**Light-show quadcopter: product brief**

**Who and why**
- Our customers are new pilots aged 14 and up who want to practise indoors and fly a glowing aircraft outdoors on calm evenings.
- We sell it under our brand and have it made under contract. It must arrive tested and ready to fly.

**What it is**
- A small four-rotor drone with guarded rotors and a built-in coloured show light. It has no camera and no payload.

**Volume**
- 50,000 a year.

**Size and mass**
- Fits a 150 x 150 x 60 mm pocket in our case, propellers on.
- At most 70 g ready to fly, battery included.

**Flight**
- 6 minutes per charge, at a mean draw of 17 W from a 3.7 V supply.
- Lift at least 1.2 times the flying weight until the low-battery landing.
- Holds its height by itself; the pilot steers.

**Light**
- The body glows in any colour, seen from both sides and from below.
- Marker lights tell nose from tail in the dark.

**Knocks**
- Flown into a flat wall at up to 30 degrees of tilt, the guard touches before a blade does.
- Survives a 1 m drop on a hard floor, from 0 to 40 °C.
- Stands upright on a level floor without help.
- A blocked rotor must stop by itself.

**Must work with**
- Our 2.4 GHz handset, at 40 m in the open.
- Our USB charging lead, which takes a battery with a BT2.0 two-pin plug. Charging is done outside the aircraft.

**Use and service**
- The user changes the battery by hand, without tools.
- No loose wires outside the body.
- Our service bench can open the aircraft with a screwdriver and replace a motor.

**Open**
- Layout, materials, processes and suppliers.

# The design

**What four small rotors must lift**

I start from mass, because every gram comes back as current. My budget is about 28 g of mouldings, 14 g of motors, 13 g of battery, and 10 g of boards, propellers, screws and leads: 65 g. Each rotor then carries about 16 g in the hover.

Six minutes at 17 W is 1.7 Wh. A 600 mAh cell holds 0.6 x 3.7 = 2.2 Wh, so the flight uses about three quarters of it. A 450 mAh cell holds just under 1.7 Wh and would land flat, so I take the 600: a pouch of 42 x 20 x 8 mm.

For the rotors I choose 8 x 16 mm coreless brushed motors with the propeller straight on the shaft. The hover takes about 0.75 mN m at about 23,000 rpm, and the motor gives 1.2 mN m continuously. A gear would add a wheel, a shaft and bearings to each rotor for torque I already have. Brushless motors would last longer, but each needs a three-phase controller; a brushed one needs a single transistor and a diode.

The propeller is 46.8 mm across. The 150 mm limit would allow about 56 mm, which saves power in the hover. But torque per gram of lift grows with diameter: at the motor's rated torque the small propeller lifts 26 g, and the large one 26 x 47/56 = 21.8 g. Four of those give 87 g, or 1.3 times the weight before the longer guards add theirs, against 1.6 times with the small one. I keep the small one.

**A way out for the battery**

The cell must lie between the rotors for balance, yet come out by hand. Its middle is 0.5 mm from the middle of the rotors, and it slides out at the tail. With all rotors at one height, the rear guards' floor would cross the tail at z = 22.8, through the cell's path at 18.7 to 26.7. So I raise the rear rotors by 14 mm, and the cell passes under that floor. A bottom hatch would avoid the step, but it would cut through the glowing floor and the light board.

The door is hinged at its foot and swings 183 degrees, clear of the path. Its latch is a tongue of the rear carrier, 10 mm wide and 1.6 mm thick, with its hook 15.5 mm from the root. Lifting the hook by the 1 mm it overlaps takes 3 x 1300 x 3.4 x 1 / 15.5³ = 3.6 N, which a finger gives easily. Two prongs on the door press the cell against a foam pad, so cells of slightly different length sit tight.

The step also settles how it stands: on two front feet, 68 mm apart, and a skid under the tail.

**Deep guards from thin walls**

A one-piece body is tempting, but I want the rear guards closed underneath for stiffness, and a closed box can't leave a simple mould. So one upper frame carries the deck and all four guards, and two carriers screw on from below. The rear carrier's floor closes the rear guards. The front guards stay open channels, 4.8 mm deep, with zigzag ribs in the leading legs and thicker walls at the roots.

The front blades turn about 7 mm above the outer edges of these channels, and toward the tail the rear ones stand slightly proud of theirs too. Such guards alone would keep off walls but not fingers, and the blades can cut. So a thin fence, moulded with the frame, stands on each guard round all but the canopy's side, and rises 2 mm past the highest part of the blades. The four fences add about 2 g.

At 50,000 a year, everything structural is injection moulded. I use polypropylene with 0.7 mm walls, and 0.75 mm for belly and motor caps. ABS is stiffer and takes a better gloss, but is a sixth heavier at equal walls and cracks sooner when bent. An impact grade of polypropylene suits evenings near freezing. It also lets the snaps flex, and unpigmented it passes the show light.

The front motor pods hang on one beam that runs through the chin, 5.4 mm deep and wide, with the motor leads along its top under the caps' tails. A landing of 8 g on one foot is 0.065 x 9.81 x 8 = 5 N. At the chin, 25 mm from the pod's axis, that makes 125 N mm on a section of about 15 mm³: 8 MPa, a third of what the material takes. Each rear pod has a lighter arm and two sloping struts up to the guard.

**Holding an 8 mm motor**

Each motor drops into its pod from above. Four ribs grip the can at 7.92 mm, a soft foot pushes it up with about 4 N, and a snapped cap holds it down. Three slots in the pod and three windows in the cap let air past the can.

Pressing on a propeller is the hard moment. The 0.96 mm bore on a 1.0 mm shaft takes an estimated 40 N, far more than the foot can carry. So the ribs step inward 0.3 mm below the motor: it sinks by that much at most, and lands on the ledges. The hub ends 1.7 mm above the cap.

**Light, leads and control**

The flight board lies level above the cell, with gyroscope, barometer for height hold, radio and four motor switches. The aerial is a 31 mm wire under the canopy, which must therefore be plastic. A shunt on each motor lets the controller detect a blocked rotor and cut it.

The show light has eight groups of red, green and blue LEDs. Four groups sit under a small white board below the cell, and four under the flight board's wings, shining down the belly's sides. At 10 mA each that is 24 x 0.01 x 3 = 0.7 W, small beside the motors. Two white lamps mark the nose and two red ones the tail.

Motor leads climb inside the pods and run along the arms under the caps' tails to keyed, locking plugs, which are reached through one hatch in the frame. The battery's BT2.0 pair is rated 9 A; full throttle with lights draws about 6.8 A. The pair hangs on a pigtail long enough to be plugged outside the door, then folds in behind the cell.

**Putting it together**

Feet, motors and caps go into the carriers first, then the lamps. The carriers, flight board, battery tray and light board are screwed on from below, in that order. Plugs go in from above, then the nose dome and canopy, and then the belly closes the underside. Rotation is checked before the propellers are pressed on. Cell and door come last. A motor change means removing belly, canopy and that motor's carrier; at the rear, the tray and both boards must come off first. It is a bench job, with a screwdriver and a small press for the propeller.

**Against the brief**

- Size: met, at 131 x 127 x 54 mm over guards and fin.
- Mass: 65 g on the budget, which leaves 5 g for stronger guard corners; to be weighed with them.
- Flight time: met by the energy sum, 1.7 of 2.2 Wh at 17 W and 3.7 V; to be confirmed in flight.
- Lift: I estimate 86 g at 3.1 V, where it lands, so 1.32 times the weight, but only 86/70 = 1.23 times if the stronger corners use up the 5 g. To be tested with them and the fences on.
- Height hold, rotor cut-off and 40 m of radio reach: to be tested.
- Glow and marker lights: fitted; brightness and evenness to be tested.
- Wall contact: met, even without counting the fences. The tightest place is the side of a front guard, which reaches 5.8 mm past the blade tip and lies about 7 mm below it. At 30 degrees the tip gains 7 x tan 30 = 4 mm.
- 1 m drop, 0 to 40 °C: not met as it stands. The weak direction is up or down at a guard's corner, where I estimate yielding from 6 N without counting the fences; the fall brings 0.065 x 9.81 x 1 = 0.64 J, and stopping it at 6 N would take 0.64 / 6 = 0.1 m of bending. Before release the guards' corners need a stronger section, within the 5 g that the brief leaves, worked out for that blow at the final weight and then drop-tested at 0 and 40 °C. The model doesn't have it yet: it still shows the weak corners.
- Standing: met. The weight lies about 17 mm inside the line from a front foot to the skid.
- Charging plug, tool-free battery change, hidden wires, bench repair: met.
- 50,000 a year: the moulded pieces suit it. The assembly time, with 23 screws and eight plugs in each aircraft, has still to be worked out with the maker.
- Arriving tested and ready to fly: not shown yet. So far only the rotation check is planned; a final test of the whole aircraft, with cell and handset, must be laid down for the maker.

The fences keep fingers off the blades from the sides. From above and below a finger still reaches all four rotors, and that hazard stays open. Bars over and under the rotors must be worked out against the limits on mass and lift, and the buyer must be asked about them.

I accept two weaknesses. Brushes wear, so motors are service parts. And folding the battery leads in behind the cell takes some care.

design.py (build123d, millimetres) builds the pieces and their assembly, and ends with product, the parts list, where each made piece names the folder of its shop programs. Its other words: bodies: what moves as one, the first standing still; joins: how the copies of a body hold; joints: a tree, each at 0 in the pose drawn; after: joints that move first; holds_by: the pair that keeps a setting, or hand, or load; lifted: off the floor for this move; flexible: thin and springy; stops: copies that meet at the end of a range; followers: pushed along until they touch; cables: drawn only; order: each copy with the way it comes from, and how far; show: about six seconds of the product at work; set: formed after fitting; limbs: a latch, tab or flap that bends as part of its piece; yearly: how many are made in a year; spec: the ratings, loads, sizes and flows of such a product; drives: what moves each axis; balances: it walks, flies, swims or balances. Part 1 of 3:

FILE: design.py
"""Light-show quadcopter: four guarded rotors at two heights, a black canopy and a milky belly that glows.

The nose points to -x and the left side to -y; the origin lies on the floor under the middle of the rotors."""

from functools import cache
from math import cos, degrees, hypot, radians, sin, tan

from build123d import *


WALL = 0.7
FULL_WALL = 0.75  # belly and motor caps
STOUT = 0.9  # ribs and lips that carry a load
DRAFT = 1
FINE_DRAFT = 0.5
GAP = 0.1
FAR = 90  # reach of trimming bodies

# Thread-forming screws; each grips about two diameters or more
LONG_SCREW, SHORT_SCREW = (1.4, 5, 2.7, 1.16), (1.2, 3, 2.3, 1)  # diameter, length, head diameter and height
PILOT_D, CLEAR_D, WELL_D, BOSS_D, SEAT_T = 1.1, 1.6, 3, 3.2, 0.9
SHORT_PILOT_D, SHORT_CLEAR_D, SHORT_WELL_D, SHORT_BOSS_D, SHORT_SEAT_T, SHORT_PILOT = 0.95, 1.4, 2.6, 2.6, 0.6, 2.55
SOCKET = 0.6  # each boss stands this deep in a socket of the piece that is screwed to it

# Rotors
ROTOR_X, ROTOR_Y = 32.5, 34
STEP = 14  # the rear rotors stand this much higher
JOINT_Z = 21.7  # where a front pod meets its cap
GUARD_R = 25

# Frame
RIM = 4.8  # depth of a front guard
FENCE_R, FENCE_TOP, FENCE_H = 25.8, 9.3, 12  # a fence on each guard keeps fingers off the blades: radius inside its foot, top above the propeller's foot, height
FENCE_END = (44, 13.5)  # ahead of this x the fences keep this far from the middle, clear of the canopy
FRONT_Z, FRONT_RISE, FRONT_DROOP = 30.4, 6, 8  # top of a front guard at its axis, and its slopes
REAR_Z, DIHEDRAL, UNDER_DIHEDRAL, SPINE_H = 46, 8, 9, 5.7
RAMP_AT, RAMP_RISE, RAMP_DROOP, RAMP_BLEND = (-18, -13, 34.7), 23.5, 19, 20
SPINE_Y = ROTOR_Y - GUARD_R
WAIST_Y, WAIST_Z, WAIST_X = 14.3, 26.3, 2.9
TAIL_X, TAIL_BLOCK_X, TAIL_BLOCK_Y, TAIL_BLOCK_Z = 50, 45.5, 6.5, 46.3
EDGE_R, RING_EDGE_R = 1, 0.6
PLAN_Z = 40  # height at which the plan holds
PLAN = [(-57.5, -13, 15), (-64.5, -33, 50), (-68, -63.3, 14), (-2, -62.8, 12), (-2, -WAIST_Y, 1.2), (4.3, -WAIST_Y, 1.2),
        (3.2, -30, 30), (9.3, -62.3, 6), (65.5, -62.3, 8), (61.5, -24.5, 25), (TAIL_X, -11, 4)]  # x, y, corner radius
TAB_W, TAB_T, TAB_FLANGE = 8, 1, 2.8  # the tab is a channel, whose legs stand on pads of the front beam
HATCH = [(-17.4, -4.4, 1), (-13.8, -4.4, 1), (-13.8, -9.8, 1.5), (19.8, -9.8, 1.5)]  # x, y, corner radius; all leads come up through it
CANOPY_SCREWS = [(-26, 41), (39.5, 43)]  # x and height of the seats
FRAME_SPRUE, CARRIER_SPRUE, SPRUE_HOLE = (-20.3, 0), (CANOPY_SCREWS[1][0], 0), 3.4  # sprues are drilled out
CHIN_SCREW, EAR_SCREW, CHIN_SEAT_Z = (-39, 6.2), (-54.3, 14), 25.6  # the front carrier hangs on these, in sockets
GUARD_ZIGZAG = [(-59.2, 17.4), (-54.2, 22), (-62.6, 27.4), (-56.8, 33.6), (-65.6, 41)]  # keeps the front guard's leg from twisting
BOSS_RIBS = [(EAR_SCREW, end) for end in ((-50.8, 17.6), (-53.9, 10), (-58.6, 13))] + [(CHIN_SCREW, end) for end in ((-43.5, 4.4), (-39.9, 10.4))]
ROOT_SWELL, ROOT_TURN, ROOT_R = 0.5, 48, 22.5  # the leg's walls thicken toward its root, so many degrees ahead of inboard
NECK_RIBS, NECK_RIB_H = [((-42, 7.6), 1.3), ((-14.6, 9), 0.8)], 5  # end and thickness: a cross under the canopy keeps the neck from twisting
CORNER_SCREWS = [(16.4, 58), (57.4, 56)]
WAIST_SCREW, TAIL_SCREW = (8.3, 17.4), (46, 8.4)
GUARD_SCREWS = [*CORNER_SCREWS, WAIST_SCREW, TAIL_SCREW]
GUARD_SEAT = 3.2  # the bosses end this far under the guard's top, so that the heads lie flush
LEAD_R, LEAD_PEG_D, LEAD_PEG_H, LEAD_PEGS = 27.3, 1, 1.6, (60, 72, 84, 96, 108)  # the tail lamps' leads weave between pegs, about the rotor and from outboard

# Pods, about the joint with their caps; outboard is -y
POD_R, POD_END_R, POD_L = 5.45, 4.85, 17.6
POD_BORE, POD_SEAT = 7.92, (-5, -7.8)  # the straight band in which four ribs grip the 8 mm can
POD_LEDGE_R, POD_LEDGE_GAP = 3.1, 0.3  # the ribs step in just under the motor, and stop it when a propeller is pressed on
POD_MOUTH = 6  # its lip lies in the foot's groove
SLOT_W, SLOT_TOP = 3, -7.5
ARM_W, ARM_H, ARM_L = 4.8, 3, 25.8
DUCT_W, BEAM_DUCT_W = ARM_W - 2 * WALL, 2.8
BEAM_ARM_H, BEAM_H, BEAM_W = 4.8, 5.4, 5.4  # the front arms grow to one beam that runs through the chin
BRACE_Y, BRACE_PITCH, BRACE_COUNT, BRACE_TOP = 9.4, 3.2, 6, -0.2  # zigzag ribs keep a front arm from twisting
SHORT_ARM, BEAM_ARM = (ARM_L, ARM_H, ARM_H - 0.5, DUCT_W), (ROTOR_Y, BEAM_ARM_H, BEAM_H, BEAM_DUCT_W)  # length, depths at the pod and at the root, duct
LUG_W, LUG_H, BARB = 4.4, 2, 0.5
CAP_R, CAP_H, CAP_HOLE = 5.5, 6.4, 4.2
CAP_WINDOW_W, CAP_WINDOW_Z = 3, 3.1
LOOP_W, LOOP_R, LOOP_UP, LOOP_DOWN, LOOP_GAP = 7.8, 6.5, 1.9, 3.6, 4.8
LOOP_FREE, LOOP_SLIT = 1.1, 0.3  # the wall is notched behind the loop's legs, so that they spring from this height
COVER_H, COVER_L, TOE_H = 4.8, 24.6, 1.75
BLEND = [(2.6, 0), (1.1, 0.25), (0, 0.9)]  # the cover flares toward the frame: distance from its end, growth
STRUT_T, STRUT_H, STRUT_ROOT = 1.1, 2.6, 5.2
STRUTS = [(-44, 27.5, 3), (58, 30.5, 0)]  # degrees from outboard at the guard, reach, and the skew that sets a root clear of the cap's loop
FOOT_D, FOOT_NOSE_D, FOOT_BORE, FOOT_NOSE_BORE = 7.6, 7.4, 4.6, 4.3
FOOT_FLUTE_W = 1.2  # four flutes clear the pod's ledges
FOOT_SQUEEZE = 0.4  # at 60 Shore A it holds the motor against its cap with about 4 N
FOOT_KEY_W, FOOT_KEY_Y, FOOT_KEY_H = 2.2, 4.7, 1
DOMED_FOOT, FLAT_FOOT = (JOINT_Z - POD_L, 3), (1.4, 0.7)  # how far it stands out, radius of its tip

# Coreless motor 8 x 16; its length includes the brush cap, which lies in the can but for a rim
MOTOR_D, MOTOR_L, SHAFT_D, SHAFT_L = 8, 16, 1, 5
END_CAP_D, END_CAP_L, BUSH_D, BUSH_H = 7.6, 0.6, 3, 0.4
CAN_L = MOTOR_L - END_CAP_L
MOTOR_Z = 4.4  # its face bears on four ribs of the cap
MOTOR_END_Z = MOTOR_Z - MOTOR_L
POD_LEDGE_Z = MOTOR_END_Z - POD_LEDGE_GAP
FOOT_Z = STOUT - POD_L

# Propeller, from the foot of its stem
PROP_Z = MOTOR_Z + 1.1
HUB_R, HUB_Z, HUB_BAND, STEM_R, HUB_BORE, HUB_BORE_L = 3.8, 2.6, 3.3, 1.4, 0.96, 4.4
BLADE = [(2.6, 4.6, 32, 1.2), (6, 7, 32, 1.05), (10, 8.8, 26, 0.95), (15, 8.8, 20, 0.9), (20, 7.2, 16, 0.8),
         (22.5, 5, 14.5, 0.65), (23.4, 2.6, 14, 0.5)]
FOIL = [(0.02, 0.5), (0.1, 0.9), (0.33, 1), (0.6, 1), (0.75, 0.92), (0.88, 0.6), (1, 0)]  # shares of the chord and of the thickness
CAMBER, TRAILING_EDGE = 0.05, 0.2
BLADE_Z, BLADE_AXIS = 5.2, 0.45  # the sections' centres lie on one level line, so that the spin pulls a blade without bending it

# Nose
NOSE_X, NOSE_Z, NOSE_R = -53, 27.8, 10.5
CHIN_TOP, CHIN_Z, CHIN_END, CHIN_R, CHIN_TAPER, CHIN_STEP_X = 26.2, 15.8, -29.4, 5, 3.5, -46
CHIN_PLAN_Z = 29.5  # height at which the chin is as wide as the dome
EAR_W, EAR_Z, EAR_ROOT_Z = 2, 23, 20.6  # the web that an ear stands on, and its lower edge at the ear and at the chin
LAMP_BASE, LAMP_LENS_D, LAMP_LENS_L, LAMP_PITCH = (3.2, 2.4, 0.5), 1.8, 1.9, 2.6  # chip LED 3224 with a dome lens, wired at its ends
LAMP_SEAT_D, LAMP_SEAT_L = 1.7, 0.8  # the lens is pressed into it
HEAD_LAMP, LAMP_RIB_W = (-54, 3, 28), 9.4
TAIL_LAMP = (51, 58.3)

# Canopy: x, crown height, half width at the shoulder, half width and height at the knee
CANOPY = [(-62, 27.6, 7.5, 9.8, 23), (-57, 33, 8.7, 11.5, 28.5), (-50, 37.6, 9.4, 12.7, 32), (-41, 42, 9.5, 12.9, 34.5),
          (-32, 45.5, 8.9, 12.7, 36.3), (-22, 48.3, 8.1, 12.6, 38), (-12, 50.2, 7.6, 12.6, 40.5), (-2, 51.3, 7.4, 12.7, 43),
          (10, 51.2, 7.2, 12.6, 44.5), (24, 50.1, 7, 11.8, 44.6), (37, 49.2, 6.6, 9.8, 44.4), (49, 48.2, 5.6, 7.4, 44)]
CROWN, SHOULDER_R, SKIRT_H, SKIRT_FLARE = 1, 1.5, 9, 1
FIN_FROM, FIN_TO, FIN_T = (23, 1.6), (41, 5.6), 1.05
FIN = [(22.5, 46, 0), (22.5, 49.6, 0), (31.8, 53.9, 3), (35, 53.85, 0), (35.6, 53.5, 0), (36.2, 53.8, 0), (41.3, 53.7, 1.2), (41.6, 46, 0)]  # x, z, corner radius
SCREEN = [(-25, -11.4, 0), (-12.2, -11.75, 2.2)]  # the windscreen's seam from above: x, y, corner radius
SEAM_W, SEAM_DEPTH = 0.3, 0.2

# Belly and its door
BELLY_Y, BELLY_TOP, BELLY_FRONT_TOP, BELLY_Z, BELLY_LEAN, BELLY_R = 13.1, 32.4, 29.4, 8.4, 4, 1.8
SKIRT_Y, SKIRT_T = BELLY_Y + 0.2, 0.9  # the rear carrier's skirt, which the belly's rim bears on
BELLY_X, BELLY_NOSE_Y, BELLY_TAPER_X = -28.3, 9.2, -19.5
BELLY_STEP = [(-12.7, 16, 0.8), (-12.4, 12.2, 3), (-5, BELLY_Z, 3)]  # x, z, corner radius
FACET_W, FACET_H, FACET_RISE = 9, 10, 0.28
FACETS = [(2.5 + FACET_W / 2 * i, z) for i in range(9) for z in ([26.3, 16.3] if i % 2 else [21.3])] + [(-2, 16.3)]
BELLY_SCREWS = [(-5.3, 15.3, 20.3), (38, 15.1, 27.5)]  # x, y, foot of the boss
BELLY_SEAT_Z = BELLY_TOP - SOCKET
SKID = [(29, 12, 0), (35, 0, 3.5), (41.2, 0, 3), (42.15, 12, 0)]
SKID_W = 5.4
SILL_X, SILL_TOP = 41.2, 14  # spreads the skid's load to the side walls
HINGE_X, HINGE_Z, HINGE_R, KNUCKLE_W = 44, BELLY_Z + WALL / 2, 1.75, 8
PIN_D, PIN_L, PIN_RIDGE, PIN_PLAY = 1.5, 14, 0.05, 0.2  # ISO 8742
DOOR_LEAN, DOOR_H, DOOR_DEPTH = 4.5, 27.7, 3.75
DOOR_SWING = 183  # it lies back on the skid
DOOR_FRONT = HINGE_R - DOOR_DEPTH
PRONG_Y, PRONG_W, PRONG_Z, PRONG_H, PRONG_ROOT = 7.6, 2.5, 10.2, 3, (7, 14)  # two prongs of the door hold the cell against its pad
BRIDGE_X, BRIDGE_Y = 31.3, 7.1
LATCH_X, LATCH_END, LATCH_W, LATCH_T, LATCH_SLIT = 32.7, 50.5, 10, 1.6, 1
LATCH_DROP, LATCH_PLAY, LATCH_LIFT, LATCH_ROOM = 1.6, 0.3, 5.3, 3.35  # the hook takes 1 mm of the door's square edge
KEY_X, KEY_Z, KEY_W, KEY_H, KEY_FACE_Y = -9.4, 18, 3.4, 7.6, 15.1
KEY_FLANGE, KEY_PLAY, KEY_FIT, KEY_PAD_Y, KEY_WALL, KEY_LEAF = 0.5, 0.4, 0.3, 14, 1.1, 1
KEY_BACK_Y = KEY_PAD_Y - KEY_WALL - 0.05  # the face of its flange and leaf
KEY_PEG_Z, KEY_PEG_D, KEY_HEAD_D, KEY_HEAD_H = 30, 1.8, 3.6, 0.5  # the key hangs on a leaf that is staked to the belly
KEY_ROOT_Z = KEY_PEG_Z - KEY_W / 2

# Cell 802040 and its tray
CELL_X, CELL_Z, CELL_L, CELL_W, CELL_T, CELL_TAPE = -20.5, 18.7, 42, 20, 8, 4
CELL_END = CELL_X + CELL_L
TRAY_Y, TRAY_ROOF, RAIL_H, RAIL_UP = CELL_W / 2 + 0.35, CELL_Z + CELL_T + 0.7, 2.2, 1.6
TRAY_FOOT, TRAY_TOP = CELL_Z - WALL, TRAY_ROOF + WALL
RAIL_Z = TRAY_FOOT + RAIL_H
PAD_H, PAD_W, PAD_T, PAD_SQUEEZE = 7, 13, 3, 0.9  # foam on the cell's nose presses it against the door's prongs with about 4 N, and takes up lengths of 41.3 to 42.6
STOP_X, STOP_Y = CELL_X - PAD_T + PAD_SQUEEZE, 6
BUTTRESS_Y, BUTTRESS_TOP = 3.6, 24  # two ribs of the belly stand behind the stop
ROOF_STRAPS, FLOOR_STRAPS = [(-18.7, -14.3), (20.8, 25.2)], [(-9, -4.6), (7.4, 11.6)]
TONGUE_X, TONGUE_Y = 14, 3  # holds the cell's end down
MOUTH_L, MOUTH_FLARE, LEAD_IN = 2, 0.35, 30  # the rear strap flares where the cell enters
GUIDE_X, GUIDE_Y, GUIDE_RAMP_X, CHEEK_TOP = 27, 5, 33, 26  # ribs of the belly lead the cell from the door to the tray
LEDGES = (-3.2, 17.5)  # and stand under the tray's rails, for a hard landing
PULL_X, PULL_L, PULL_UP, PULL_W, PULL_T, PULL_R = 13, 29.5, 12, 7, 0.1, 2  # a tab under the cell, whose end stands up behind the door

# Boards
BOARD_T = 0.8
BOARD_Z = 30.8
BOARD = [(-19.5, -10, 1.5), (-5, -10, 1), (-4, -11, 1), (24, -11, 1.5), (24, -6, 1), (33, -6, 1)]  # x, y, corner radius; its wings carry LEDs that shine down the belly's sides
BOARD_SCREWS = [(-16.5, -7.5), (-16.5, 7.5), (23, 0)]
BOARD_BOSS_D, SPIGOT_D = 3.3, 2.6  # the frame's bosses locate the flight board by their spigots
LIGHT_Z = 13.9
LIGHT = [(-11.4, -10.7, 1), (-4.8, -10.7, 1), (-4.8, -4.8, 1), (26, -4.8, 1), (26, 4.8, 1), (-4.8, 4.8, 1), (-4.8, 10.9, 1), (-9.2, 10.9, 1), (-9.2, 4, 1),
         (-11.4, 4, 1)]  # its right arm takes the key's push to the belly's wall
LIGHT_SCREWS = [(-6.7, 0), (9.5, 0)]
LED_COLOURS = [("red", 100), ("green", 33), ("blue", 15)]  # of each group of LEDs (2, 2.7 and 2.85 V), with the ohms that give about 10 mA from 3 V
SIDE_LEDS, SIDE_LED_Y, SIDE_LED_PITCH = (2.5, 20), 3.7, 3.1  # groups of side-view LEDs under the light board's edges shine at the belly's sides
WING_LEDS, WING_LED_Y, WING_LED_PITCH = (3.5, 19), 10.1, 2  # groups under the flight board light the sides above the cell's level
LIGHT_PEGS, PEG_D = [(-7.2, -5.5), (-7.2, 5.5)], 1.2
SWITCH_AT, SWITCH_BODY, SWITCH_REACH, SWITCH_TRAVEL = (-8.1, -8.9), (3.5, 2.9, 1.35), 2.1, 0.2  # EVQ-P7A
SWITCH_Z = LIGHT_Z + BOARD_T + SWITCH_BODY[2] / 2
KEY_SWING = degrees((KEY_PLAY + SWITCH_TRAVEL) / (KEY_ROOT_Z - SWITCH_Z + 0.35))
LIGHT_PADS = [(-9.8, y) for y in (-2.7, -0.9, 0.9, 2.7)]
PICO_PITCH, PICO_W, PICO_H, PICO_SHIFT, PICO_FLOOR, PICO_PLUG_H, PICO_HOLE = 1.25, 3.2, 4.2, -0.45, 1.3, 4.1, 0.5  # PicoBlade 53047, 51021
LOCK_TAIL_X, LOCK_NAIL = 1.4, (-1, 2.25)  # middles of its lands; all four sockets face the same way, with pin 1 on the left
LOCK_PITCH, LOCK_BODY, LOCK_FLOOR, LOCK_MATED_H = 1.25, (4.2, 5.5, 4.9), 1.2, 6.4  # Micro-Lock Plus 505568, 505565
FRONT_SOCKET_X, REAR_SOCKET_X, MOTOR_SOCKET_Y = -11, 16.6, 6.8
MOTOR_SOCKETS = [(x, side * MOTOR_SOCKET_Y) for x in (FRONT_SOCKET_X, REAR_SOCKET_X) for side in (-1, 1)]
LAMP_SOCKETS = [(FRONT_SOCKET_X, 0), (REAR_SOCKET_X, 0), (-6.2, 0)]  # head lamps, tail lamps, light board
INLET_X, INLET_PITCH, INLET_HOLE = 26.3, 2, 1.1  # where the pigtail is soldered
COMB_PITCH, COMB_SLOT, COMB_H = 3, 1, 2.8  # a comb on the rear carrier grips the pigtail's leads
BT_SOCKET, BT_PLUG_L, BT_DEPTH = (7, 3.6, 5.4), 5, 4.4  # BT2.0 cable socket and plug
STOW_X, STOW_Y, STOW_Z, STOW_R = 26.9, -4.5, 22.5, 4.15  # the plugged pair lies behind the cell, between the prongs, with its leads folded in an S
PLUG_GRIP = 0.02
BAROMETER, BAROMETER_BODY = (-0.5, 6.8), (2.5, 2, 1)
FOAM_SIDE, FOAM_T, FOAM_R = 4, 2, 0.5
AERIAL_PAD = (12.4, 5.3)
WIRE_HOLE = 0.6
BOARD_TOP, LIGHT_TOP = BOARD_Z + BOARD_T, LIGHT_Z + BOARD_T
MOTOR_WIRE, LAMP_WIRE, CELL_WIRE, AERIAL_WIRE = 0.8, 0.4, 1.3, 0.5


def slope(angle):
    return tan(radians(angle))


def front_z(x, y):
    """Height of the front guards' top."""
    return FRONT_Z + slope(FRONT_RISE) * (x + ROTOR_X) + slope(FRONT_DROOP) * (ROTOR_Y - abs(y))


def rear_z(y):
    """Height of the rear guards' top, which is level along the spine."""
    return REAR_Z + slope(DIHEDRAL) * (max(abs(y), SPINE_Y) - ROTOR_Y)


def floor_z(y):
    """Height of the rear carrier's underside."""
    return rear_z(0) - SPINE_H + slope(UNDER_DIHEDRAL) * (max(abs(y), SPINE_Y) - SPINE_Y)


# Sketches and bodies that the pieces share

def outline(corners, grow=0):
    """A polygon of (u, v) or (u, v, radius) corners, grown all round."""
    with BuildSketch() as sketch:
        with BuildLine():
            Polyline([c[:2] for c in corners], close=True)
        make_face()
        for u, v, radius in (c for c in corners if len(c) > 2 and c[2]):
            fillet(sketch.vertices().sort_by_distance((u, v, 0))[0], radius)
        if grow:
            offset(amount=grow, kind=Kind.INTERSECTION)
    face = sketch.face()
    return face if face.normal_at().Z > 0 else -face


def both_sides(corners):
    """The corners of the left side, followed by their mirror images."""
    return corners + [(c[0], -c[1], *c[2:]) for c in reversed(corners)]


def rectangle(x0, x1, y0, y1, radius=0):
    return [(x0, y0, radius), (x1, y0, radius), (x1, y1, radius), (x0, y1, radius)]


def drafted(face, z0, z1, angle=0):
    """The face at z0, closing in by the angle on its way up or down to z1."""
    way = (0, 0, 1 if z1 > z0 else -1)
    with BuildPart() as body:
        extrude(Pos(0, 0, z0) * face, amount=abs(z1 - z0), dir=way)
        if angle:
            draft(body.faces().sort_by(Axis.Z)[1:-1], Plane((0, 0, z0), z_dir=way), angle)
    return body.part


def brick(x0, x1, y0, y1, z0, z1, angle=0, radius=0):
    return drafted(outline(rectangle(x0, x1, y0, y1, radius)), z0, z1, angle)


def across(corners, y0=-FAR, y1=FAR, grow=0):
    """A side view (x, z) extruded from y0 to y1."""
    side = Plane.XZ.offset(-y0) * outline(corners, grow)
    with BuildPart() as body:
        extrude(side, amount=y1 - y0, dir=(0, 1, 0))
    return body.part


def along(corners, x0=-FAR, x1=FAR):
    """A front view (y, z) extruded from x0 to x1."""
    front = Plane.YZ.offset(x0) * outline(corners)
    with BuildPart() as body:
        extrude(front, amount=x1 - x0, dir=(1, 0, 0))
    return body.part


def turned(corners):
    """A half section (r, z) revolved about z."""
    half = Plane.XZ * outline(corners)
    with BuildPart() as body:
        revolve(half, Axis.Z)
    return body.part


def post(x, y, d, z0, z1, angle=0):
    """A round boss or hole, d across at z0 and closing in by the angle toward z1."""
    end = d / 2 - abs(z1 - z0) * slope(angle)
    return Pos(x, y, 0) * turned([(0, z0), (d / 2, z0), (end, z1), (0, z1)])


def pilot(x, y, z0, z1, angle=0, d=PILOT_D):
    """The hole for a screw that enters at z0 and points up, with its lead-in."""
    r = d / 2
    return Pos(x, y, 0) * turned([(0, z0), (r + 0.2, z0), (r, z0 + 0.3), (r - (z1 - z0) * slope(angle), z1), (0, z1)])


def short_pilot(x, y, z):
    return pilot(x, y, z, z + SHORT_PILOT, FINE_DRAFT, SHORT_PILOT_D)


def below(x, y, z, rise, droop):
    """What lies on the left side under a plane through (x, y, z) that climbs to the tail by rise and to the middle by droop."""
    corners = [(u, v, z + slope(rise) * (u - x) + slope(droop) * (v - y)) for u, v in ((-FAR, -FAR), (FAR, -FAR), (FAR, 0), (-FAR, 0))]
    top = Face(Wire.make_polygon(corners))
    with BuildPart() as body:
        extrude(top, amount=2 * FAR, dir=(0, 0, -1))
        split(bisect_by=Plane.XY.offset(-FAR / 2), keep=Keep.TOP)
    return body.part


def edges_between(part, first, second):
    """The edges where a face of the first kind meets one of the second; a kind is a test of the face's normal."""
    rims = [{e for f in part.faces() if kind(f.normal_at()) for e in f.edges()} for kind in (first, second)]
    return list(rims[0] & rims[1])


def faces_up(normal):
    return normal.Z > 0.5


def is_drafted(normal):
    return 0.005 < abs(normal.Z) < 0.1


def under_front(drop):
    return below(-ROTOR_X, -ROTOR_Y, FRONT_Z - drop, FRONT_RISE, FRONT_DROOP)


def under_rear(height, drop):
    """What lies on the left side under the rear guard's top or floor, lowered by drop."""
    return along([(-FAR, height(FAR) - drop), (-SPINE_Y, height(0) - drop), (0, height(0) - drop), (0, -FAR / 2), (-FAR, -FAR / 2)])


@cache
def under_deck(drop=0):
    """What lies under the frame's top on the left side: front guard, blended ramp and rear guard."""
    with BuildPart() as deck:
        add(under_front(drop))
        add(below(*RAMP_AT[:2], RAMP_AT[2] - 1.1 * drop, RAMP_RISE, RAMP_DROOP))
        fillet(edges_between(deck.part, lambda n: n.Z > 0.95, lambda n: 0.5 < n.Z < 0.95), RAMP_BLEND + drop)
        add(brick(WAIST_X, FAR, -FAR, 0, 0, FAR))
        add(under_rear(rear_z, drop), mode=Mode.INTERSECT)
    return deck.part


@cache
def under_rim():
    """What lies under the frame's lower edge on the left side."""
    with BuildPart() as rear:
        add(across([(WAIST_X - 2.2, -FAR / 2), (WAIST_X - 2.2, WAIST_Z), (WAIST_X - 0.5, WAIST_Z + 1.6), (WAIST_X + 0.5, REAR_Z),
                    (WAIST_X + 0.5, FAR), (FAR, FAR), (FAR, -FAR / 2)]))
        add(under_rear(floor_z, -WALL), mode=Mode.INTERSECT)
    with BuildPart() as rim:
        add(across([(-FAR, -FAR / 2), (-FAR, REAR_Z), (-6.4, REAR_Z), (-4.6, WAIST_Z), (WAIST_X, WAIST_Z), (WAIST_X, -FAR / 2)]))
        add(under_front(RIM), mode=Mode.INTERSECT)
        add(rear.part)
    return rim.part


def plan_body(inset=0, swell=0):
    corners = [(x + swell * (k < 2) / (k + 1), y, r) for k, (x, y, r) in enumerate(PLAN)]
    return drafted(outline(both_sides(corners), (PLAN_Z - 15) * slope(DRAFT) - inset), 15, 55, DRAFT)


def opening(x, y, r, z):
    """A round opening of radius r at height z, wider at the top."""
    return post(x, y, 2 * (r + (60 - z) * slope(DRAFT)), 60, 10, DRAFT)


def guard_openings(grow=0, side=-1):
    return [opening(-ROTOR_X, side * ROTOR_Y, GUARD_R + grow, FRONT_Z), opening(ROTOR_X, side * ROTOR_Y, GUARD_R + grow, REAR_Z)]


def nose_opening(grow=0):
    return opening(NOSE_X, 0, NOSE_R + GAP + grow, CHIN_TOP)


def tail_block(inset=0):
    return brick(TAIL_BLOCK_X + inset, TAIL_X - 0.6 - inset, inset - TAIL_BLOCK_Y, TAIL_BLOCK_Y - inset,
                 rear_z(0) - 1.5, TAIL_BLOCK_Z - inset, DRAFT, 1.5 - inset)


@cache
def frame_room(wall=WALL, swell=0):
    """The hollow under the frame's left half."""
    shift, turn = GUARD_R + swell - ROOT_R, radians(ROOT_TURN)
    with BuildPart() as room:
        add(plan_body(wall, swell))
        add(under_deck(wall), mode=Mode.INTERSECT)
        fillet(edges_between(room.part, faces_up, is_drafted), EDGE_R - wall)
        add([*guard_openings(wall), nose_opening(wall)], mode=Mode.SUBTRACT)
        if swell:
            add(opening(-ROTOR_X - shift * sin(turn), shift * cos(turn) - ROTOR_Y, ROOT_R + wall, FRONT_Z), mode=Mode.SUBTRACT)
        add(tail_block(wall))
        split(bisect_by=Plane.XZ, keep=Keep.TOP)
    return room.part


def frame_tab():
    """The tab that comes down on a front arm and holds the toes of its cap."""
    x, top = -ROTOR_X, front_z(-ROTOR_X - TAB_W / 2, SPINE_Y) - WALL / 2
    with BuildPart() as tab:
        half, face = TAB_W / 2, GAP - SPINE_Y
        channel = [(half, face), (half, face + TAB_FLANGE), (half - TAB_T, face + TAB_FLANGE), (half - TAB_T, face + TAB_T)]
        add(drafted(outline([(x + u, y) for u, y in channel] + [(x - u, y) for u, y in reversed(channel)]), top + 2, JOINT_Z, FINE_DRAFT))
        add(under_front(WALL / 2), mode=Mode.INTERSECT)
        add(brick(x - ARM_W / 2 - GAP, x + ARM_W / 2 + GAP, -ROTOR_Y, 0, JOINT_Z, JOINT_Z + TOE_H), mode=Mode.SUBTRACT)
    return tab.part


def hanging_boss(x, y, z, d):
    """A screw boss from the left half's deck down to z."""
    with BuildPart() as boss:
        add(post(x, y, d, z, 55, -FINE_DRAFT))
        add(under_deck(WALL / 2), mode=Mode.INTERSECT)
    return boss.part


def rib(start, end, low, high, thickness=WALL):
    """An upright rib on the left side between two points of the plan, which grows from its edge at low toward high."""
    a, b = Vector(start[0], -start[1]), Vector(end[0], -end[1])
    half = (b - a).length / 2 + thickness / 4
    return Plane((a + b) / 2, x_dir=b - a, z_dir=(0, 0, 1)) * brick(-half, half, -thickness / 2, thickness / 2, low, high, -FINE_DRAFT)


def frame_ribs():
    """Ribs that tie the bosses to the walls, and keep the root of a front guard from twisting"""
    (x, y), boss = BOARD_SCREWS[1], BELLY_SCREWS[0]
    room = frame_room(WALL / 2) - under_front(RIM - 0.4)
    ribs = [rib(a, b, front_z(*b) - RIM - 1, REAR_Z) for a, b in [*BOSS_RIBS, *zip(GUARD_ZIGZAG, GUARD_ZIGZAG[1:])]]
    ribs += [rib(a, b, BELLY_TOP + 0.4, REAR_Z, t) for a, b, t in (((x, y + 1.1), boss, WALL), (boss, (0, boss[1]), 1.2))]
    return [blade & room for blade in ribs]


def neck_cross():
    """The left half of the cross on the neck, from a boss of the chin by the canopy's tower to a boss of the flight board"""
    tower, top = (CANOPY_SCREWS[0][0], 0), front_z(*CHIN_SCREW) + NECK_RIB_H
    with BuildPart() as cross:
        add([rib(tower, end, REAR_Z, BOARD_Z, thickness) for end, thickness in NECK_RIBS])
        add(across([(-43, 0), (-43, top - 4), (-39, top - 0.5), (tower[0], CANOPY_SCREWS[0][1]), (-18, CANOPY_SCREWS[0][1] + 1.5), (-14, 41), (-14, 0)], -FAR, 0), mode=Mode.INTERSECT)
        add(under_deck(WALL / 2), mode=Mode.SUBTRACT)
    return cross.part


def canopy_tower(x, z):
    """The left half of a tower that carries a boss of the canopy at height z."""
    with BuildPart() as tower:
        add(post(x, 0, SHORT_BOSS_D + 0.2 + 2 * STOUT, z + SOCKET, BOARD_Z, -DRAFT))
        split(bisect_by=Plane.XZ, keep=Keep.TOP)
        add(brick(-FAR, FAR, -FAR, 0, 0, min(z - SHORT_SEAT_T, rear_z(0) - WALL)) & under_deck(WALL / 2), mode=Mode.SUBTRACT)
    return tower.part


def guard_fences():
    """Thin upright walls on the left guards, which rise past the blades."""
    foot, lean = FENCE_TOP - FENCE_H, FENCE_H * slope(FINE_DRAFT)
    inner, outer = FENCE_R + lean, FENCE_R + lean + WALL
    ring = turned([(FENCE_R, foot), (outer + lean, foot), (outer, FENCE_TOP), (inner, FENCE_TOP)])
    with BuildPart() as fences:
        add([pod_place(end, -1) * Pos(0, 0, PROP_Z) * ring for end in (-1, 1)])
        add(brick(-FAR, FENCE_END[0], -FENCE_END[1], 0, 0, FAR), mode=Mode.SUBTRACT)
        add(under_deck(WALL / 2), mode=Mode.SUBTRACT)
    return fences.part


def latch_notch():
    """Room in the frame's tail for the door's latch to lift; its roof stops the latch."""
    y, low = -LATCH_W / 2 - 0.5, floor_z(0)
    return along([(y - 0.2, low), (y, low + LATCH_ROOM), (0, low + LATCH_ROOM), (0, low)], TAIL_BLOCK_X)


def guard_seat_z(y):
    """Where a boss of the frame stands on the rear carrier."""
    return rear_z(y) - GUARD_SEAT


def round_rear_rotor(r, turn):
    """The point r from the right rear rotor's axis, so many degrees aft of outboard."""
    return ROTOR_X + r * sin(radians(turn)), ROTOR_Y + r * cos(radians(turn))


def lamp_seat_z():
    """The face of a tail lamp's base; its lens ends level with the guard's underside."""
    return floor_z(TAIL_LAMP[1]) + LAMP_LENS_L


@cache
def make_frame():
    with BuildPart() as frame:
        add(plan_body())
        add(under_deck(), mode=Mode.INTERSECT)
        fillet(edges_between(frame.part, faces_up, is_drafted), EDGE_R)
        add(guard_openings(), mode=Mode.SUBTRACT)
        rings = [e for e in edges_between(frame.part, faces_up, is_drafted) if hypot(abs((e @ 0.5).X) - ROTOR_X, (e @ 0.5).Y + ROTOR_Y) < GUARD_R + 0.5]
        fillet(rings, RING_EDGE_R)
        add(tail_block())
        split(bisect_by=Plane.XZ, keep=Keep.TOP)
        add([nose_opening(), frame_room(WALL, ROOT_SWELL), under_rim()], mode=Mode.SUBTRACT)
        add([frame_tab(), *frame_ribs(), neck_cross(), guard_fences()])

        # Bosses for the carriers, the belly and the flight board
        for x, y, z in [*((x, y, guard_seat_z(y)) for x, y in GUARD_SCREWS), (*BELLY_SCREWS[0][:2], BELLY_SEAT_Z)]:
            add(hanging_boss(x, -y, z, SHORT_BOSS_D))
            add(short_pilot(x, -y, z), mode=Mode.SUBTRACT)
        for x, y in (CHIN_SCREW, EAR_SCREW):
            add(hanging_boss(x, -y, CHIN_SEAT_Z, BOSS_D))
            add(pilot(x, -y, CHIN_SEAT_Z, front_z(x, y) - STOUT), mode=Mode.SUBTRACT)
        for (x, y), depth in zip(BOARD_SCREWS[::2], (5.3, 9)):
            add([hanging_boss(x, y, BOARD_TOP, BOARD_BOSS_D), post(x, y, SPIGOT_D, BOARD_TOP, BOARD_Z + GAP / 2, 6)])
            add(pilot(x, y, BOARD_Z + GAP / 2, BOARD_TOP + depth, 0, SHORT_PILOT_D), mode=Mode.SUBTRACT)

        # Ways for the leads and for the door's latch
        add(drafted(outline(both_sides(HATCH)), BOARD_TOP, REAR_Z), mode=Mode.SUBTRACT)
        add(latch_notch(), mode=Mode.SUBTRACT)
        add([canopy_tower(*seat) for seat in CANOPY_SCREWS])
        mirror(about=Plane.XZ)

        # Sockets for the canopy's bosses
        for x, z in CANOPY_SCREWS:
            add([post(x, 0, SHORT_BOSS_D + 0.2, z, z + 3), post(x, 0, SHORT_CLEAR_D, z, z - 3), post(x, 0, SHORT_WELL_D, z - SHORT_SEAT_T, BOARD_Z, -DRAFT)], mode=Mode.SUBTRACT)
        add(post(*FRAME_SPRUE, SPRUE_HOLE, BOARD_TOP, REAR_Z), mode=Mode.SUBTRACT)
    return frame.part


def pod_body(reach, depth, root, _):
    """A pod with its arm, gusset and lug, still solid."""
    half = ARM_W / 2
    foot = half - POD_L * slope(FINE_DRAFT)
    with BuildPart() as arm:
        add(across([(-half, 0), (half, 0), (foot, -POD_L), (-foot, -POD_L)]))
        if root > depth:
            flare = [(half - GAP, POD_R + 1), (BEAM_W / 2, COVER_L - 2), (BEAM_W / 2, reach + 1)]
            add(drafted(outline(flare + [(-x, y) for x, y in reversed(flare)]), 0, -root - 1, FINE_DRAFT))
        add(along([(0, 0), (reach, 0), (reach, -root), (COVER_L, -root), (7.2, -depth, 2), (POD_END_R + 0.9, -POD_L, 0.5), (0, -POD_L)]), mode=Mode.INTERSECT)
    with BuildPart() as lug:
        add(turned([(0, 0), (POD_R + GAP, 0), (CAP_R + GAP + BARB, -1.2), (CAP_R + GAP + BARB, -LUG_H), (0, -LUG_H)]))
        add(brick(-LUG_W / 2, LUG_W / 2, -FAR, 0, -LUG_H, 0), mode=Mode.INTERSECT)
    with BuildPart() as pod:
        add(turned([(0, 0), (POD_R, 0), (POD_END_R, -POD_L, 0.5), (0, -POD_L)]))
        add([arm.part, lug.part])
    return pod.part


def can_ribs(low, high):
    """Two crossing blades, which leave four ribs in a pod or a cap; they grow from low to high."""
    return [Rot(0, 0, turn) * brick(-CAP_R, CAP_R, -WALL / 2, WALL / 2, low, high, -FINE_DRAFT) for turn in (-45, 45)]


def pod_inside_r(z):
    return POD_R - WALL + (POD_R - POD_END_R) * z / POD_L


def pod_room(reach, depth, root, duct):
    """The motor's bore with its ribs and their ledges, and the duct that leads its wires up and along the arm"""
    r, half, bed = POD_BORE / 2, duct / 2, WALL - depth
    foot = half - POD_L * slope(FINE_DRAFT)
    with BuildPart() as bore:
        add(turned([(0, 0), (pod_inside_r(0), 0), (pod_inside_r(FOOT_Z), FOOT_Z), (0, FOOT_Z)]))
        add(can_ribs(1, -POD_L), mode=Mode.SUBTRACT)
        add(turned([(0, 0), (r + 0.5, 0), (r + 0.08, -1), *((r, z) for z in POD_SEAT), (r - 0.04, POD_LEDGE_Z),
                    (POD_LEDGE_R, POD_LEDGE_Z), (POD_LEDGE_R - 0.05, FOOT_Z), (0, FOOT_Z)]))
    with BuildPart() as room:
        add(along([(0, 0), (reach + 2, 0), (reach + 2, WALL - root), (COVER_L, WALL - root), (6.45, bed, 2.7), (POD_END_R + 0.2, FOOT_Z), (0, FOOT_Z)]))
        add(across([(-half, 0), (half, 0), (foot, -POD_L), (-foot, -POD_L)]), mode=Mode.INTERSECT)
        add(bore.part)
        if root > depth:
            brace = brick(-duct, duct, -WALL / 2, WALL / 2, BRACE_TOP, -root, -FINE_DRAFT)
            add([Pos(0, BRACE_Y + k * BRACE_PITCH) * Rot(0, 0, 45 * (-1) ** k) * brace for k in range(BRACE_COUNT)], mode=Mode.SUBTRACT)
    return room.part


def pod_slots(start=0):
    """Three cooling slots that run out through the pod's end."""
    half, flare = SLOT_W / 2, 0.2
    slot = across([(-half, SLOT_TOP, half - GAP), (half, SLOT_TOP, half - GAP), (half + flare, -POD_L - 1), (-half - flare, -POD_L - 1)], -POD_R - 1, -start)
    return [Rot(0, 0, turn) * slot for turn in (-90, 0, 90)]


@cache
def pod(arm):
    with BuildPart() as pod:
        add(pod_body(*arm))
        add([pod_room(*arm), post(0, 0, POD_MOUTH, -POD_L, FOOT_Z, -10), *pod_slots(2)], mode=Mode.SUBTRACT)
    return pod.part


def pod_place(end, side):
    """end: -1 at the nose, 1 at the tail; side: -1 left, 1 right."""
    return Pos(end * ROTOR_X, side * ROTOR_Y, JOINT_Z + STEP * (end > 0)) * Rot(0, 0, 180 * (side > 0))


def chin_body(inset=0):
    """The bowl under the nose, inset from its outer face."""
    r = NOSE_R - inset
    y = r / cos(radians(CHIN_TAPER)) - (CHIN_END - inset - NOSE_X) * slope(CHIN_TAPER)
    with BuildSketch() as plan:
        with BuildLine():
            bow = CenterArc((NOSE_X, 0), r, 90 - CHIN_TAPER, 180 + 2 * CHIN_TAPER)
            Polyline(bow @ 1, (CHIN_END - inset, -y), (CHIN_END - inset, y), bow @ 0)
        make_face()
    with BuildPart() as chin:
        add(drafted(plan.face(), CHIN_PLAN_Z, CHIN_Z + inset, DRAFT))
        fillet(chin.edges().group_by(Axis.Z)[0].sort_by(Axis.X)[:-1], CHIN_R - inset)
    return chin.part


def over_chin():
    """What lies above the chin's rim."""
    step = -ROTOR_X - TAB_W / 2 - 2 * GAP
    high = [front_z(x, SPINE_Y + 1) - RIM - GAP for x in (CHIN_STEP_X, step)]
    return across([(-FAR, CHIN_TOP), (CHIN_STEP_X, CHIN_TOP), (CHIN_STEP_X + 0.5, high[0]), (step - 0.3, high[1]), (step, JOINT_Z),
                   (FAR, JOINT_Z), (FAR, FAR), (-FAR, FAR)])


def head_lamp_seat():
    """The hole for the left head lamp's lens."""
    x, y, z = HEAD_LAMP
    return Pos(x, -y, z) * Rot(0, -90, 0) * post(0, 0, LAMP_SEAT_D, -GAP, 2 * LAMP_SEAT_L)


@cache
def make_front_carrier():
    x, _, z = HEAD_LAMP
    place, pad_y = pod_place(-1, -1), TAB_FLANGE + 2 * GAP - SPINE_Y
    with BuildPart() as bulkhead:  # ties the ears and holds the head lamps
        add(brick(x - LAMP_SEAT_L, x, -NOSE_R, NOSE_R, z + 1.7, CHIN_Z, -FINE_DRAFT))
        add(chin_body(WALL / 2), mode=Mode.INTERSECT)
        add(along([(-FAR, CHIN_TOP - GAP), (-LAMP_RIB_W / 2 - 0.2, CHIN_TOP - GAP), (-LAMP_RIB_W / 2, z + 2), (-FAR, z + 2)]), mode=Mode.SUBTRACT)
        add(head_lamp_seat(), mode=Mode.SUBTRACT)
    with BuildPart() as well:
        u, v = CHIN_SCREW
        add(post(u, -v, WELL_D + 2 * WALL + GAP, CHIN_TOP, CHIN_Z, -FINE_DRAFT))
        add(brick(u - 0.7, u + 0.7, -NOSE_R, -v, CHIN_TOP - GAP, CHIN_Z, -FINE_DRAFT))
        add(brick(u, -ROTOR_X - BEAM_DUCT_W / 2 - WALL, -NOSE_R, pad_y + GAP, JOINT_Z, CHIN_Z, -FINE_DRAFT))
        add(chin_body(WALL / 2), mode=Mode.INTERSECT)
    with BuildPart() as ear:  # lies under the root of the left guard
        u, v = EAR_SCREW
        add(brick(u - EAR_W / 2, u + EAR_W / 2, -v, 0, CHIN_TOP, EAR_ROOT_Z - 1, DRAFT))
        add(post(u, -v, WELL_D + 2 * STOUT, CHIN_TOP, EAR_ROOT_Z - 1, DRAFT))
        add(along([(-FAR, EAR_Z), (0.5 - v, EAR_Z), (1 - NOSE_R, EAR_ROOT_Z), (1 - NOSE_R, 0), (-FAR, 0)]), mode=Mode.SUBTRACT)
        add(chin_body(WALL / 2), mode=Mode.SUBTRACT)
    with BuildPart() as carrier:
        add(chin_body())
        add([over_chin(), chin_body(WALL)], mode=Mode.SUBTRACT)
        add([place * pod(BEAM_ARM), bulkhead.part, well.part, ear.part])
        add(brick(-ROTOR_X - TAB_W / 2 - 0.6, -ROTOR_X + TAB_W / 2, -SPINE_Y, pad_y, JOINT_Z, JOINT_Z - 1.4, DRAFT))  # the tab's pad
        add(place * pod_room(*BEAM_ARM), mode=Mode.SUBTRACT)
        for u, v in (CHIN_SCREW, EAR_SCREW):
            add([post(u, -v, WELL_D, CHIN_SEAT_Z - SEAT_T, CHIN_Z - 1, -FINE_DRAFT), post(u, -v, CLEAR_D, CHIN_Z, CHIN_SEAT_Z),
                 post(u, -v, BOSS_D + GAP, CHIN_SEAT_Z, CHIN_TOP, -8)], mode=Mode.SUBTRACT)
        split(bisect_by=Plane.XZ, keep=Keep.TOP)
        mirror(about=Plane.XZ)
    return carrier.part


def strut_top(turn):
    """A strut's upper edge at the pod and at the guard, as (radius, height) about the pod's joint."""
    y = ROTOR_Y + GUARD_R * cos(radians(turn))
    return (POD_R + 0.3, 0), (GUARD_R, floor_z(y) - JOINT_Z - STEP + 0.4)


def strut_place(turn, skew):
    """A strut runs along x from its pod, and is swung by skew about the point where it meets the guard."""
    return Rot(0, 0, turn - 90) * Pos(GUARD_R, 0) * Rot(0, 0, skew) * Pos(-GUARD_R, 0)


def strut(turn, reach, skew):
    (r0, z0), (r1, z1) = strut_top(turn)
    rise = (z1 - z0) / (r1 - r0)
    lower = lambda r: z0 + rise * (r - r0) - STRUT_H
    half, thin = STRUT_T / 2, STRUT_T / 2 - 16 * slope(DRAFT)
    with BuildPart() as rib:
        add(across([(POD_R - 1, z0), (r0, z0), (r1, z1), (reach + 0.3, z1 + 0.5), (reach, lower(reach), 0.4), (9, lower(9), 5), (POD_R - 1, -STRUT_ROOT)]))
        add(along([(-half - 0.1, 10), (half + 0.1, 10), (thin + 0.1, -6), (-thin - 0.1, -6)]), mode=Mode.INTERSECT)
    return strut_place(turn, skew) * rib.part


def door_place():
    return Pos(HINGE_X, 0, HINGE_Z) * Rot(0, DOOR_LEAN, 0)


def behind_belly():
    return door_place() * brick(DOOR_FRONT, FAR, -FAR, FAR, -FAR, FAR)


def cover_notch():
    """The gap in the rear carrier's floor that a cap's cover lies in."""
    half, z = ARM_W / 2 + 0.15, JOINT_Z + STEP
    gap = lambda w, y0, y1: across([(ROTOR_X - w, z), (ROTOR_X + w, z), (ROTOR_X + w + 1, z + 15), (ROTOR_X - w - 1, z + 15)], y0, y1)
    return gap(half, -ROTOR_Y, -BRIDGE_Y) + gap(half + BLEND[-1][1], SKIRT_T - SKIRT_Y, ARM_L - ROTOR_Y)


def tail_lamp_seat():
    """The left tail lamp's hole in the rear carrier, which flares below the band that grips the lens."""
    (x, y), r, top = TAIL_LAMP, LAMP_SEAT_D / 2, lamp_seat_z()
    return Pos(x, -y) * turned([(0, top), (r, top), (r, top - LAMP_SEAT_L), (r + 0.4, top - LAMP_LENS_L - 0.5), (0, top - LAMP_LENS_L - 0.5)])


HOOK_X = HINGE_X + HINGE_R + DOOR_H * slope(DOOR_LEAN) + LATCH_PLAY

@cache
def make_rear_carrier():
    place, start, low = pod_place(1, -1), WAIST_X + 0.6, floor_z(0)
    with BuildPart() as ring:
        add(post(ROTOR_X, -ROTOR_Y, 2 * GUARD_R - 0.2, BELLY_TOP, FAR))
        split(bisect_by=Plane.XZ.offset(SKIRT_Y), keep=Keep.TOP)
    with BuildPart() as skirt:  # it starts behind the frame's waist, which closes the seam
        top = floor_z(SKIRT_Y) + 2 * WALL
        add(along([(-SKIRT_Y, top), (0.1 - SKIRT_Y, BELLY_TOP), (SKIRT_T - 0.1 - SKIRT_Y, BELLY_TOP), (SKIRT_T - SKIRT_Y, top)]))
        add([brick(WAIST_X - 1.5, FAR, -FAR, FAR, top, 0, DRAFT)], mode=Mode.INTERSECT)
        add(under_rear(floor_z, -WALL), mode=Mode.INTERSECT)
        add(behind_belly(), mode=Mode.SUBTRACT)
    x, y, _ = BELLY_SCREWS[1]
    with BuildPart() as carrier:
        add(drafted(outline(both_sides(PLAN), -GAP), BELLY_TOP, FAR))
        add(under_rear(floor_z, -WALL), mode=Mode.INTERSECT)
        add([under_rear(floor_z, 0), brick(-FAR, start, -FAR, FAR, 0, FAR), ring.part], mode=Mode.SUBTRACT)
        add(drafted(outline([(0, 1), (0, SKIRT_T - GAP - SKIRT_Y), (15, SKIRT_T - GAP - SKIRT_Y), (23, 0.4 - SPINE_Y, 8), (BRIDGE_X, 0.4 - SPINE_Y), (BRIDGE_X, 1)]), BELLY_TOP, FAR), mode=Mode.SUBTRACT)
        add([skirt.part, post(x, -y, SHORT_BOSS_D + 0.6, BELLY_TOP, floor_z(y) + WALL + 0.3, -DRAFT), post(x, -y, SHORT_BOSS_D, BELLY_SEAT_Z, BELLY_TOP)])
        add(brick(x - WALL, x + WALL, -y, WALL - SKIRT_Y, BELLY_TOP, floor_z(y) + WALL / 2, -FINE_DRAFT))
        add(cover_notch(), mode=Mode.SUBTRACT)
        add([place * pod(SHORT_ARM), *(place * strut(*s) for s in STRUTS)])
        add([place * pod_room(*SHORT_ARM), pilot(x, -y, BELLY_SEAT_Z, floor_z(y), FINE_DRAFT, SHORT_PILOT_D)], mode=Mode.SUBTRACT)

        # Spring latch for the door, in a frame of ribs that the tail screws hold
        slit, high = LATCH_W / 2 + LATCH_SLIT, guard_seat_z(TAIL_SCREW[1]) + SOCKET
        add([brick(BRIDGE_X, LATCH_X, -slit, slit, low, high, FINE_DRAFT), brick(BRIDGE_X, TAIL_X - WALL - 0.6, -BRIDGE_Y, GAP - slit, low, high, FINE_DRAFT)])
        add(across([(LATCH_X - GAP, low), (HOOK_X, low), (HOOK_X, low - LATCH_DROP), (HOOK_X + 0.4, low - LATCH_DROP), (LATCH_END, low),
                    (LATCH_END, low + LATCH_T), (LATCH_X - GAP, low + LATCH_T)], -LATCH_W / 2, 0))
        add(brick(LATCH_X, FAR, -slit, -LATCH_W / 2, BELLY_TOP, FAR, radius=0.4), mode=Mode.SUBTRACT)

        # Sunk screws; the frame's bosses stand in their pads
        for x, y in GUARD_SCREWS:
            seat = guard_seat_z(y)
            add(post(x, -y, SHORT_WELL_D + 2 * WALL + 0.2, floor_z(y) + WALL / 2, seat + SOCKET, FINE_DRAFT))
            add([post(x, -y, SHORT_WELL_D, floor_z(y) - 2, seat - SHORT_SEAT_T), post(x, -y, SHORT_CLEAR_D, floor_z(y) - 2, seat),
                 post(x, -y, SHORT_BOSS_D + 0.2, seat, seat + 1)], mode=Mode.SUBTRACT)

        # Seat of the tail lamp, pegs for its leads, and the comb that takes the pull off the pigtail's solder joints
        x, y = TAIL_LAMP
        add(post(x, -y, LAMP_SEAT_D + 2 * STOUT, floor_z(y) + WALL / 2, lamp_seat_z(), DRAFT))
        add(tail_lamp_seat(), mode=Mode.SUBTRACT)
        for k, turn in enumerate(LEAD_PEGS):
            x, y = round_rear_rotor(LEAD_R - (LEAD_PEG_D + LAMP_WIRE) / 2 * (-1) ** k, turn)
            add(post(x, -y, LEAD_PEG_D, floor_z(y) + WALL / 2, floor_z(y) + WALL + LEAD_PEG_H, DRAFT))
        tooth = (COMB_PITCH - COMB_SLOT) / 2
        add([brick(BRIDGE_X, LATCH_X, y - tooth, y + tooth, low, low - COMB_H) for y in (-COMB_PITCH, 0)])
        mirror(about=Plane.XZ)
        add(post(*CARRIER_SPRUE, SPRUE_HOLE, BELLY_TOP, FAR), mode=Mode.SUBTRACT)  # lets a driver reach the canopy's screw
    return carrier.part


def cap_room():
    """The hollow under the cap; its four ribs centre the can and bear on its face"""
    r, half, lean = CAP_R - FULL_WALL, ARM_W / 2 - FULL_WALL, COVER_H * slope(DRAFT)
    can, high, roof = MOTOR_D / 2 + 0.05, CAP_H - FULL_WALL, COVER_H - FULL_WALL - GAP
    with BuildPart() as room:
        add(turned([(0, 0), (r, 0), (r - high * slope(DRAFT), high), (0, high)]))
        add(can_ribs(0, CAP_H), mode=Mode.SUBTRACT)
        add(turned([(0, 0), (r, 0), (r - GAP, 2), (can, 2.9), (can, MOTOR_Z), (CAP_HOLE / 2 + 0.5, MOTOR_Z), (CAP_HOLE / 2 + 0.4, high), (0, high)]))
        add(across([(-half, 0), (half, 0), (half - lean, roof, half - 2 * lean), (lean - half, roof, half - 2 * lean)], 0, ARM_L + 1))
    return room.part


def cap_windows(start):
    """Three cooling windows over the pod's slots."""
    half = CAP_WINDOW_W / 2
    window = across([(-half, CAP_WINDOW_Z, half - GAP), (half, CAP_WINDOW_Z, half - GAP), (half + GAP, CAP_H + 1), (-half - GAP, CAP_H + 1)], -LOOP_R - 1, -start)
    return [Rot(0, 0, turn) * window for turn in (-90, 0, 90)]


def loop_notches():
    """The room behind the loop's legs."""
    inner, outer = LOOP_GAP / 2 - LOOP_SLIT, LOOP_W / 2 + LOOP_SLIT
    with BuildPart() as notches:
        add(across([(inner, 0), (outer, 0), (outer - GAP, LOOP_FREE, 0.3), (inner + GAP, LOOP_FREE, 0.3)], -FAR, 0))
        add(turned([(0, 0), (CAP_R + GAP, 0), (CAP_R + GAP / 2, LOOP_FREE), (0, LOOP_FREE)]), mode=Mode.INTERSECT)
        mirror(about=Plane.YZ)
    return notches.part


def loop_window():
    half = LOOP_GAP / 2
    return across([(-half, -LUG_H - 0.05), (half, -LUG_H - 0.05), (half + 0.5, CAP_H), (-half - 0.5, CAP_H)], -FAR, 0)


def cover_section(grow=0):
    half, top = ARM_W / 2 + grow, COVER_H + grow
    lean = top * slope(DRAFT)
    return [(-half, 0), (half, 0), (half - lean, top, half - 2 * lean), (lean - half, top, half - 2 * lean)]


@cache
def make_motor_cap():
    flare = [Plane.XZ.offset(back - COVER_L) * outline(cover_section(grow + GAP / 5)) for back, grow in BLEND]
    with BuildPart() as loop:
        add(turned([(CAP_R - 0.5, 0), (CAP_R - 0.5, LOOP_UP), (LOOP_R - GAP, LOOP_UP, 0.7), (LOOP_R, 0), (LOOP_R - GAP, -LOOP_DOWN, 0.3),
                    (CAP_R + GAP + 0.3, -LOOP_DOWN), (CAP_R + GAP, 0.5 - LOOP_DOWN), (CAP_R + GAP, 0)]))
        side = LOOP_W / 2
        add(across([(-side, 0), (GAP - side, -LOOP_DOWN, 1), (side - GAP, -LOOP_DOWN, 1), (side, 0), (side - GAP, LOOP_UP), (GAP - side, LOOP_UP)], -FAR, 0), mode=Mode.INTERSECT)
        add(loop_window(), mode=Mode.SUBTRACT)
    with BuildPart() as cover:
        loft(flare)
        add(across(cover_section(), 0, ARM_L))
        add(along([(COVER_L, TOE_H), (FAR, TOE_H), (FAR, CAP_H), (COVER_L - GAP, CAP_H)]), mode=Mode.SUBTRACT)
    with BuildPart() as cap:
        add(turned([(0, 0), (CAP_R, 0), (CAP_R - CAP_H * slope(DRAFT), CAP_H, 0.4), (0, CAP_H)]))
        add([loop.part, cover.part])
        add([cap_room(), *cap_windows(3.6), loop_notches(), post(0, 0, CAP_HOLE, 0, CAP_H)], mode=Mode.SUBTRACT)
    return cap.part


FOOT_H = MOTOR_END_Z - FOOT_Z + FOOT_SQUEEZE


def foot_room(drop, tip_r):
    low = 1.2 - STOUT - drop
    return turned([(0, low), (FOOT_NOSE_BORE / 2 - GAP, low, max(tip_r - 1.2, 0.4)), (FOOT_NOSE_BORE / 2, 0), (FOOT_BORE / 2, FOOT_KEY_H + 0.5), (FOOT_BORE / 2, FOOT_H), (0, FOOT_H)])


def foot(drop, tip_r):
    """A soft cup that carries the motor and stands out of the pod by drop; its key and lead slot lie in the duct.
    The shoulder under its groove hands a landing to the pod."""
    r, nose, neck, low = FOOT_D / 2, FOOT_NOSE_D / 2, POD_MOUTH / 2, -STOUT - drop
    with BuildPart() as flutes:
        with PolarLocations(0, 2, 45, 180):
            Box(2 * FOOT_D, FOOT_FLUTE_W, FOOT_H, align=(Align.CENTER, Align.CENTER, Align.MIN))
        add(post(0, 0, POD_MOUTH, 0, FOOT_H), mode=Mode.SUBTRACT)
    with BuildPart() as cup:
        add(turned([(0, low), (nose - GAP, low, tip_r), (nose, -STOUT), (neck, -STOUT), (neck, 0), (r, 0), (r, FOOT_H), (0, FOOT_H)]))
        add(flutes.part, mode=Mode.SUBTRACT)
        add(brick(-FOOT_KEY_W / 2, FOOT_KEY_W / 2, 0, FOOT_KEY_Y, 0, FOOT_KEY_H))
        add([foot_room(drop, tip_r), brick(-FOOT_KEY_W / 2, FOOT_KEY_W / 2, 0, FAR, FOOT_KEY_H, FOOT_H)], mode=Mode.SUBTRACT)
    return cup.part


def make_front_foot():
    return foot(*DOMED_FOOT)


def make_rear_foot():
    return foot(*FLAT_FOOT)


def camber_point(row, hand, share):
    """The point of a blade's camber line at that share of the chord from the leading edge; hand is 1 for clockwise from above."""
    r, chord, angle, _ = row
    aft, arch = (share - BLADE_AXIS) * chord, CAMBER * chord * (4 * share * (1 - share) - 0.8)
    return Vector(r, hand * aft * cos(radians(angle)), BLADE_Z - aft * sin(radians(angle)) + arch)


def blade_section(row, hand):
    """An aerofoil with a round nose and a thin trailing edge."""
    _, _, angle, thickness = row
    skins = [[camber_point(row, hand, share) + Vector(0, 0, side * (full * thickness + (1 - full) * share * TRAILING_EDGE) / 2 / cos(radians(angle)))
              for share, full in FOIL] for side in (1, -1)]
    points = [*reversed(skins[0]), camber_point(row, hand, 0), *skins[1]]
    with BuildLine() as rim:
        add(Edge.make_spline(points, parameters=list(range(len(points)))))
        Line(points[-1], points[0])
    return Face(Wire(rim.edges()))


def hub_body(inset=0):
    r, top = HUB_R - inset, HUB_Z + HUB_BAND
    with BuildPart() as hub:
        with BuildSketch(Plane.XZ):
            with BuildLine():
                RadiusArc((0, top + r), (r, top), r)
                Polyline((r, top), (r + 0.05 * bool(inset), HUB_Z), (0, HUB_Z), (0, top + r))
            make_face()
        revolve(axis=Axis.Z)
    return hub.part


def propeller(hand):
    sections = [blade_section(row, hand) for row in BLADE]
    with BuildPart() as blade:
        loft(sections)
    with BuildPart() as prop:
        add(hub_body())
        with PolarLocations(0, 2):
            add(blade.part)
        add(hub_body(WALL), mode=Mode.SUBTRACT)
        add(brick(-HUB_R, HUB_R, -WALL / 2, WALL / 2, HUB_Z + 0.4, FAR, -FINE_DRAFT) & hub_body(WALL / 2))  # ties the blades' roots to the stem
        add(post(0, 0, 2 * STEM_R, HUB_Z + HUB_BAND + HUB_R - 0.6, 0, DRAFT))
        add(turned([(0, 0), (HUB_BORE / 2 + 0.25, 0), (HUB_BORE / 2, 0.3), (HUB_BORE / 2, HUB_BORE_L), (0, HUB_BORE_L)]), mode=Mode.SUBTRACT)
    return prop.part


def make_propeller_cw():
    return propeller(1)


def make_propeller_ccw():
    return propeller(-1)


def dome_body(inset=0):
    r, low = NOSE_R - inset, CHIN_TOP - NOSE_Z
    with BuildPart() as dome:
        with BuildSketch(Plane.XZ):
            with BuildLine():
                RadiusArc((0, r), (r, 0), r)
                Polyline((r, 0), (r + 0.03, low), (0, low), (0, r))
            make_face()
        revolve(axis=Axis.Z)
    return dome.part


def make_nose_dome():
    with BuildPart() as dome:
        add(dome_body())
        add(dome_body(WALL), mode=Mode.SUBTRACT)
    return dome.part
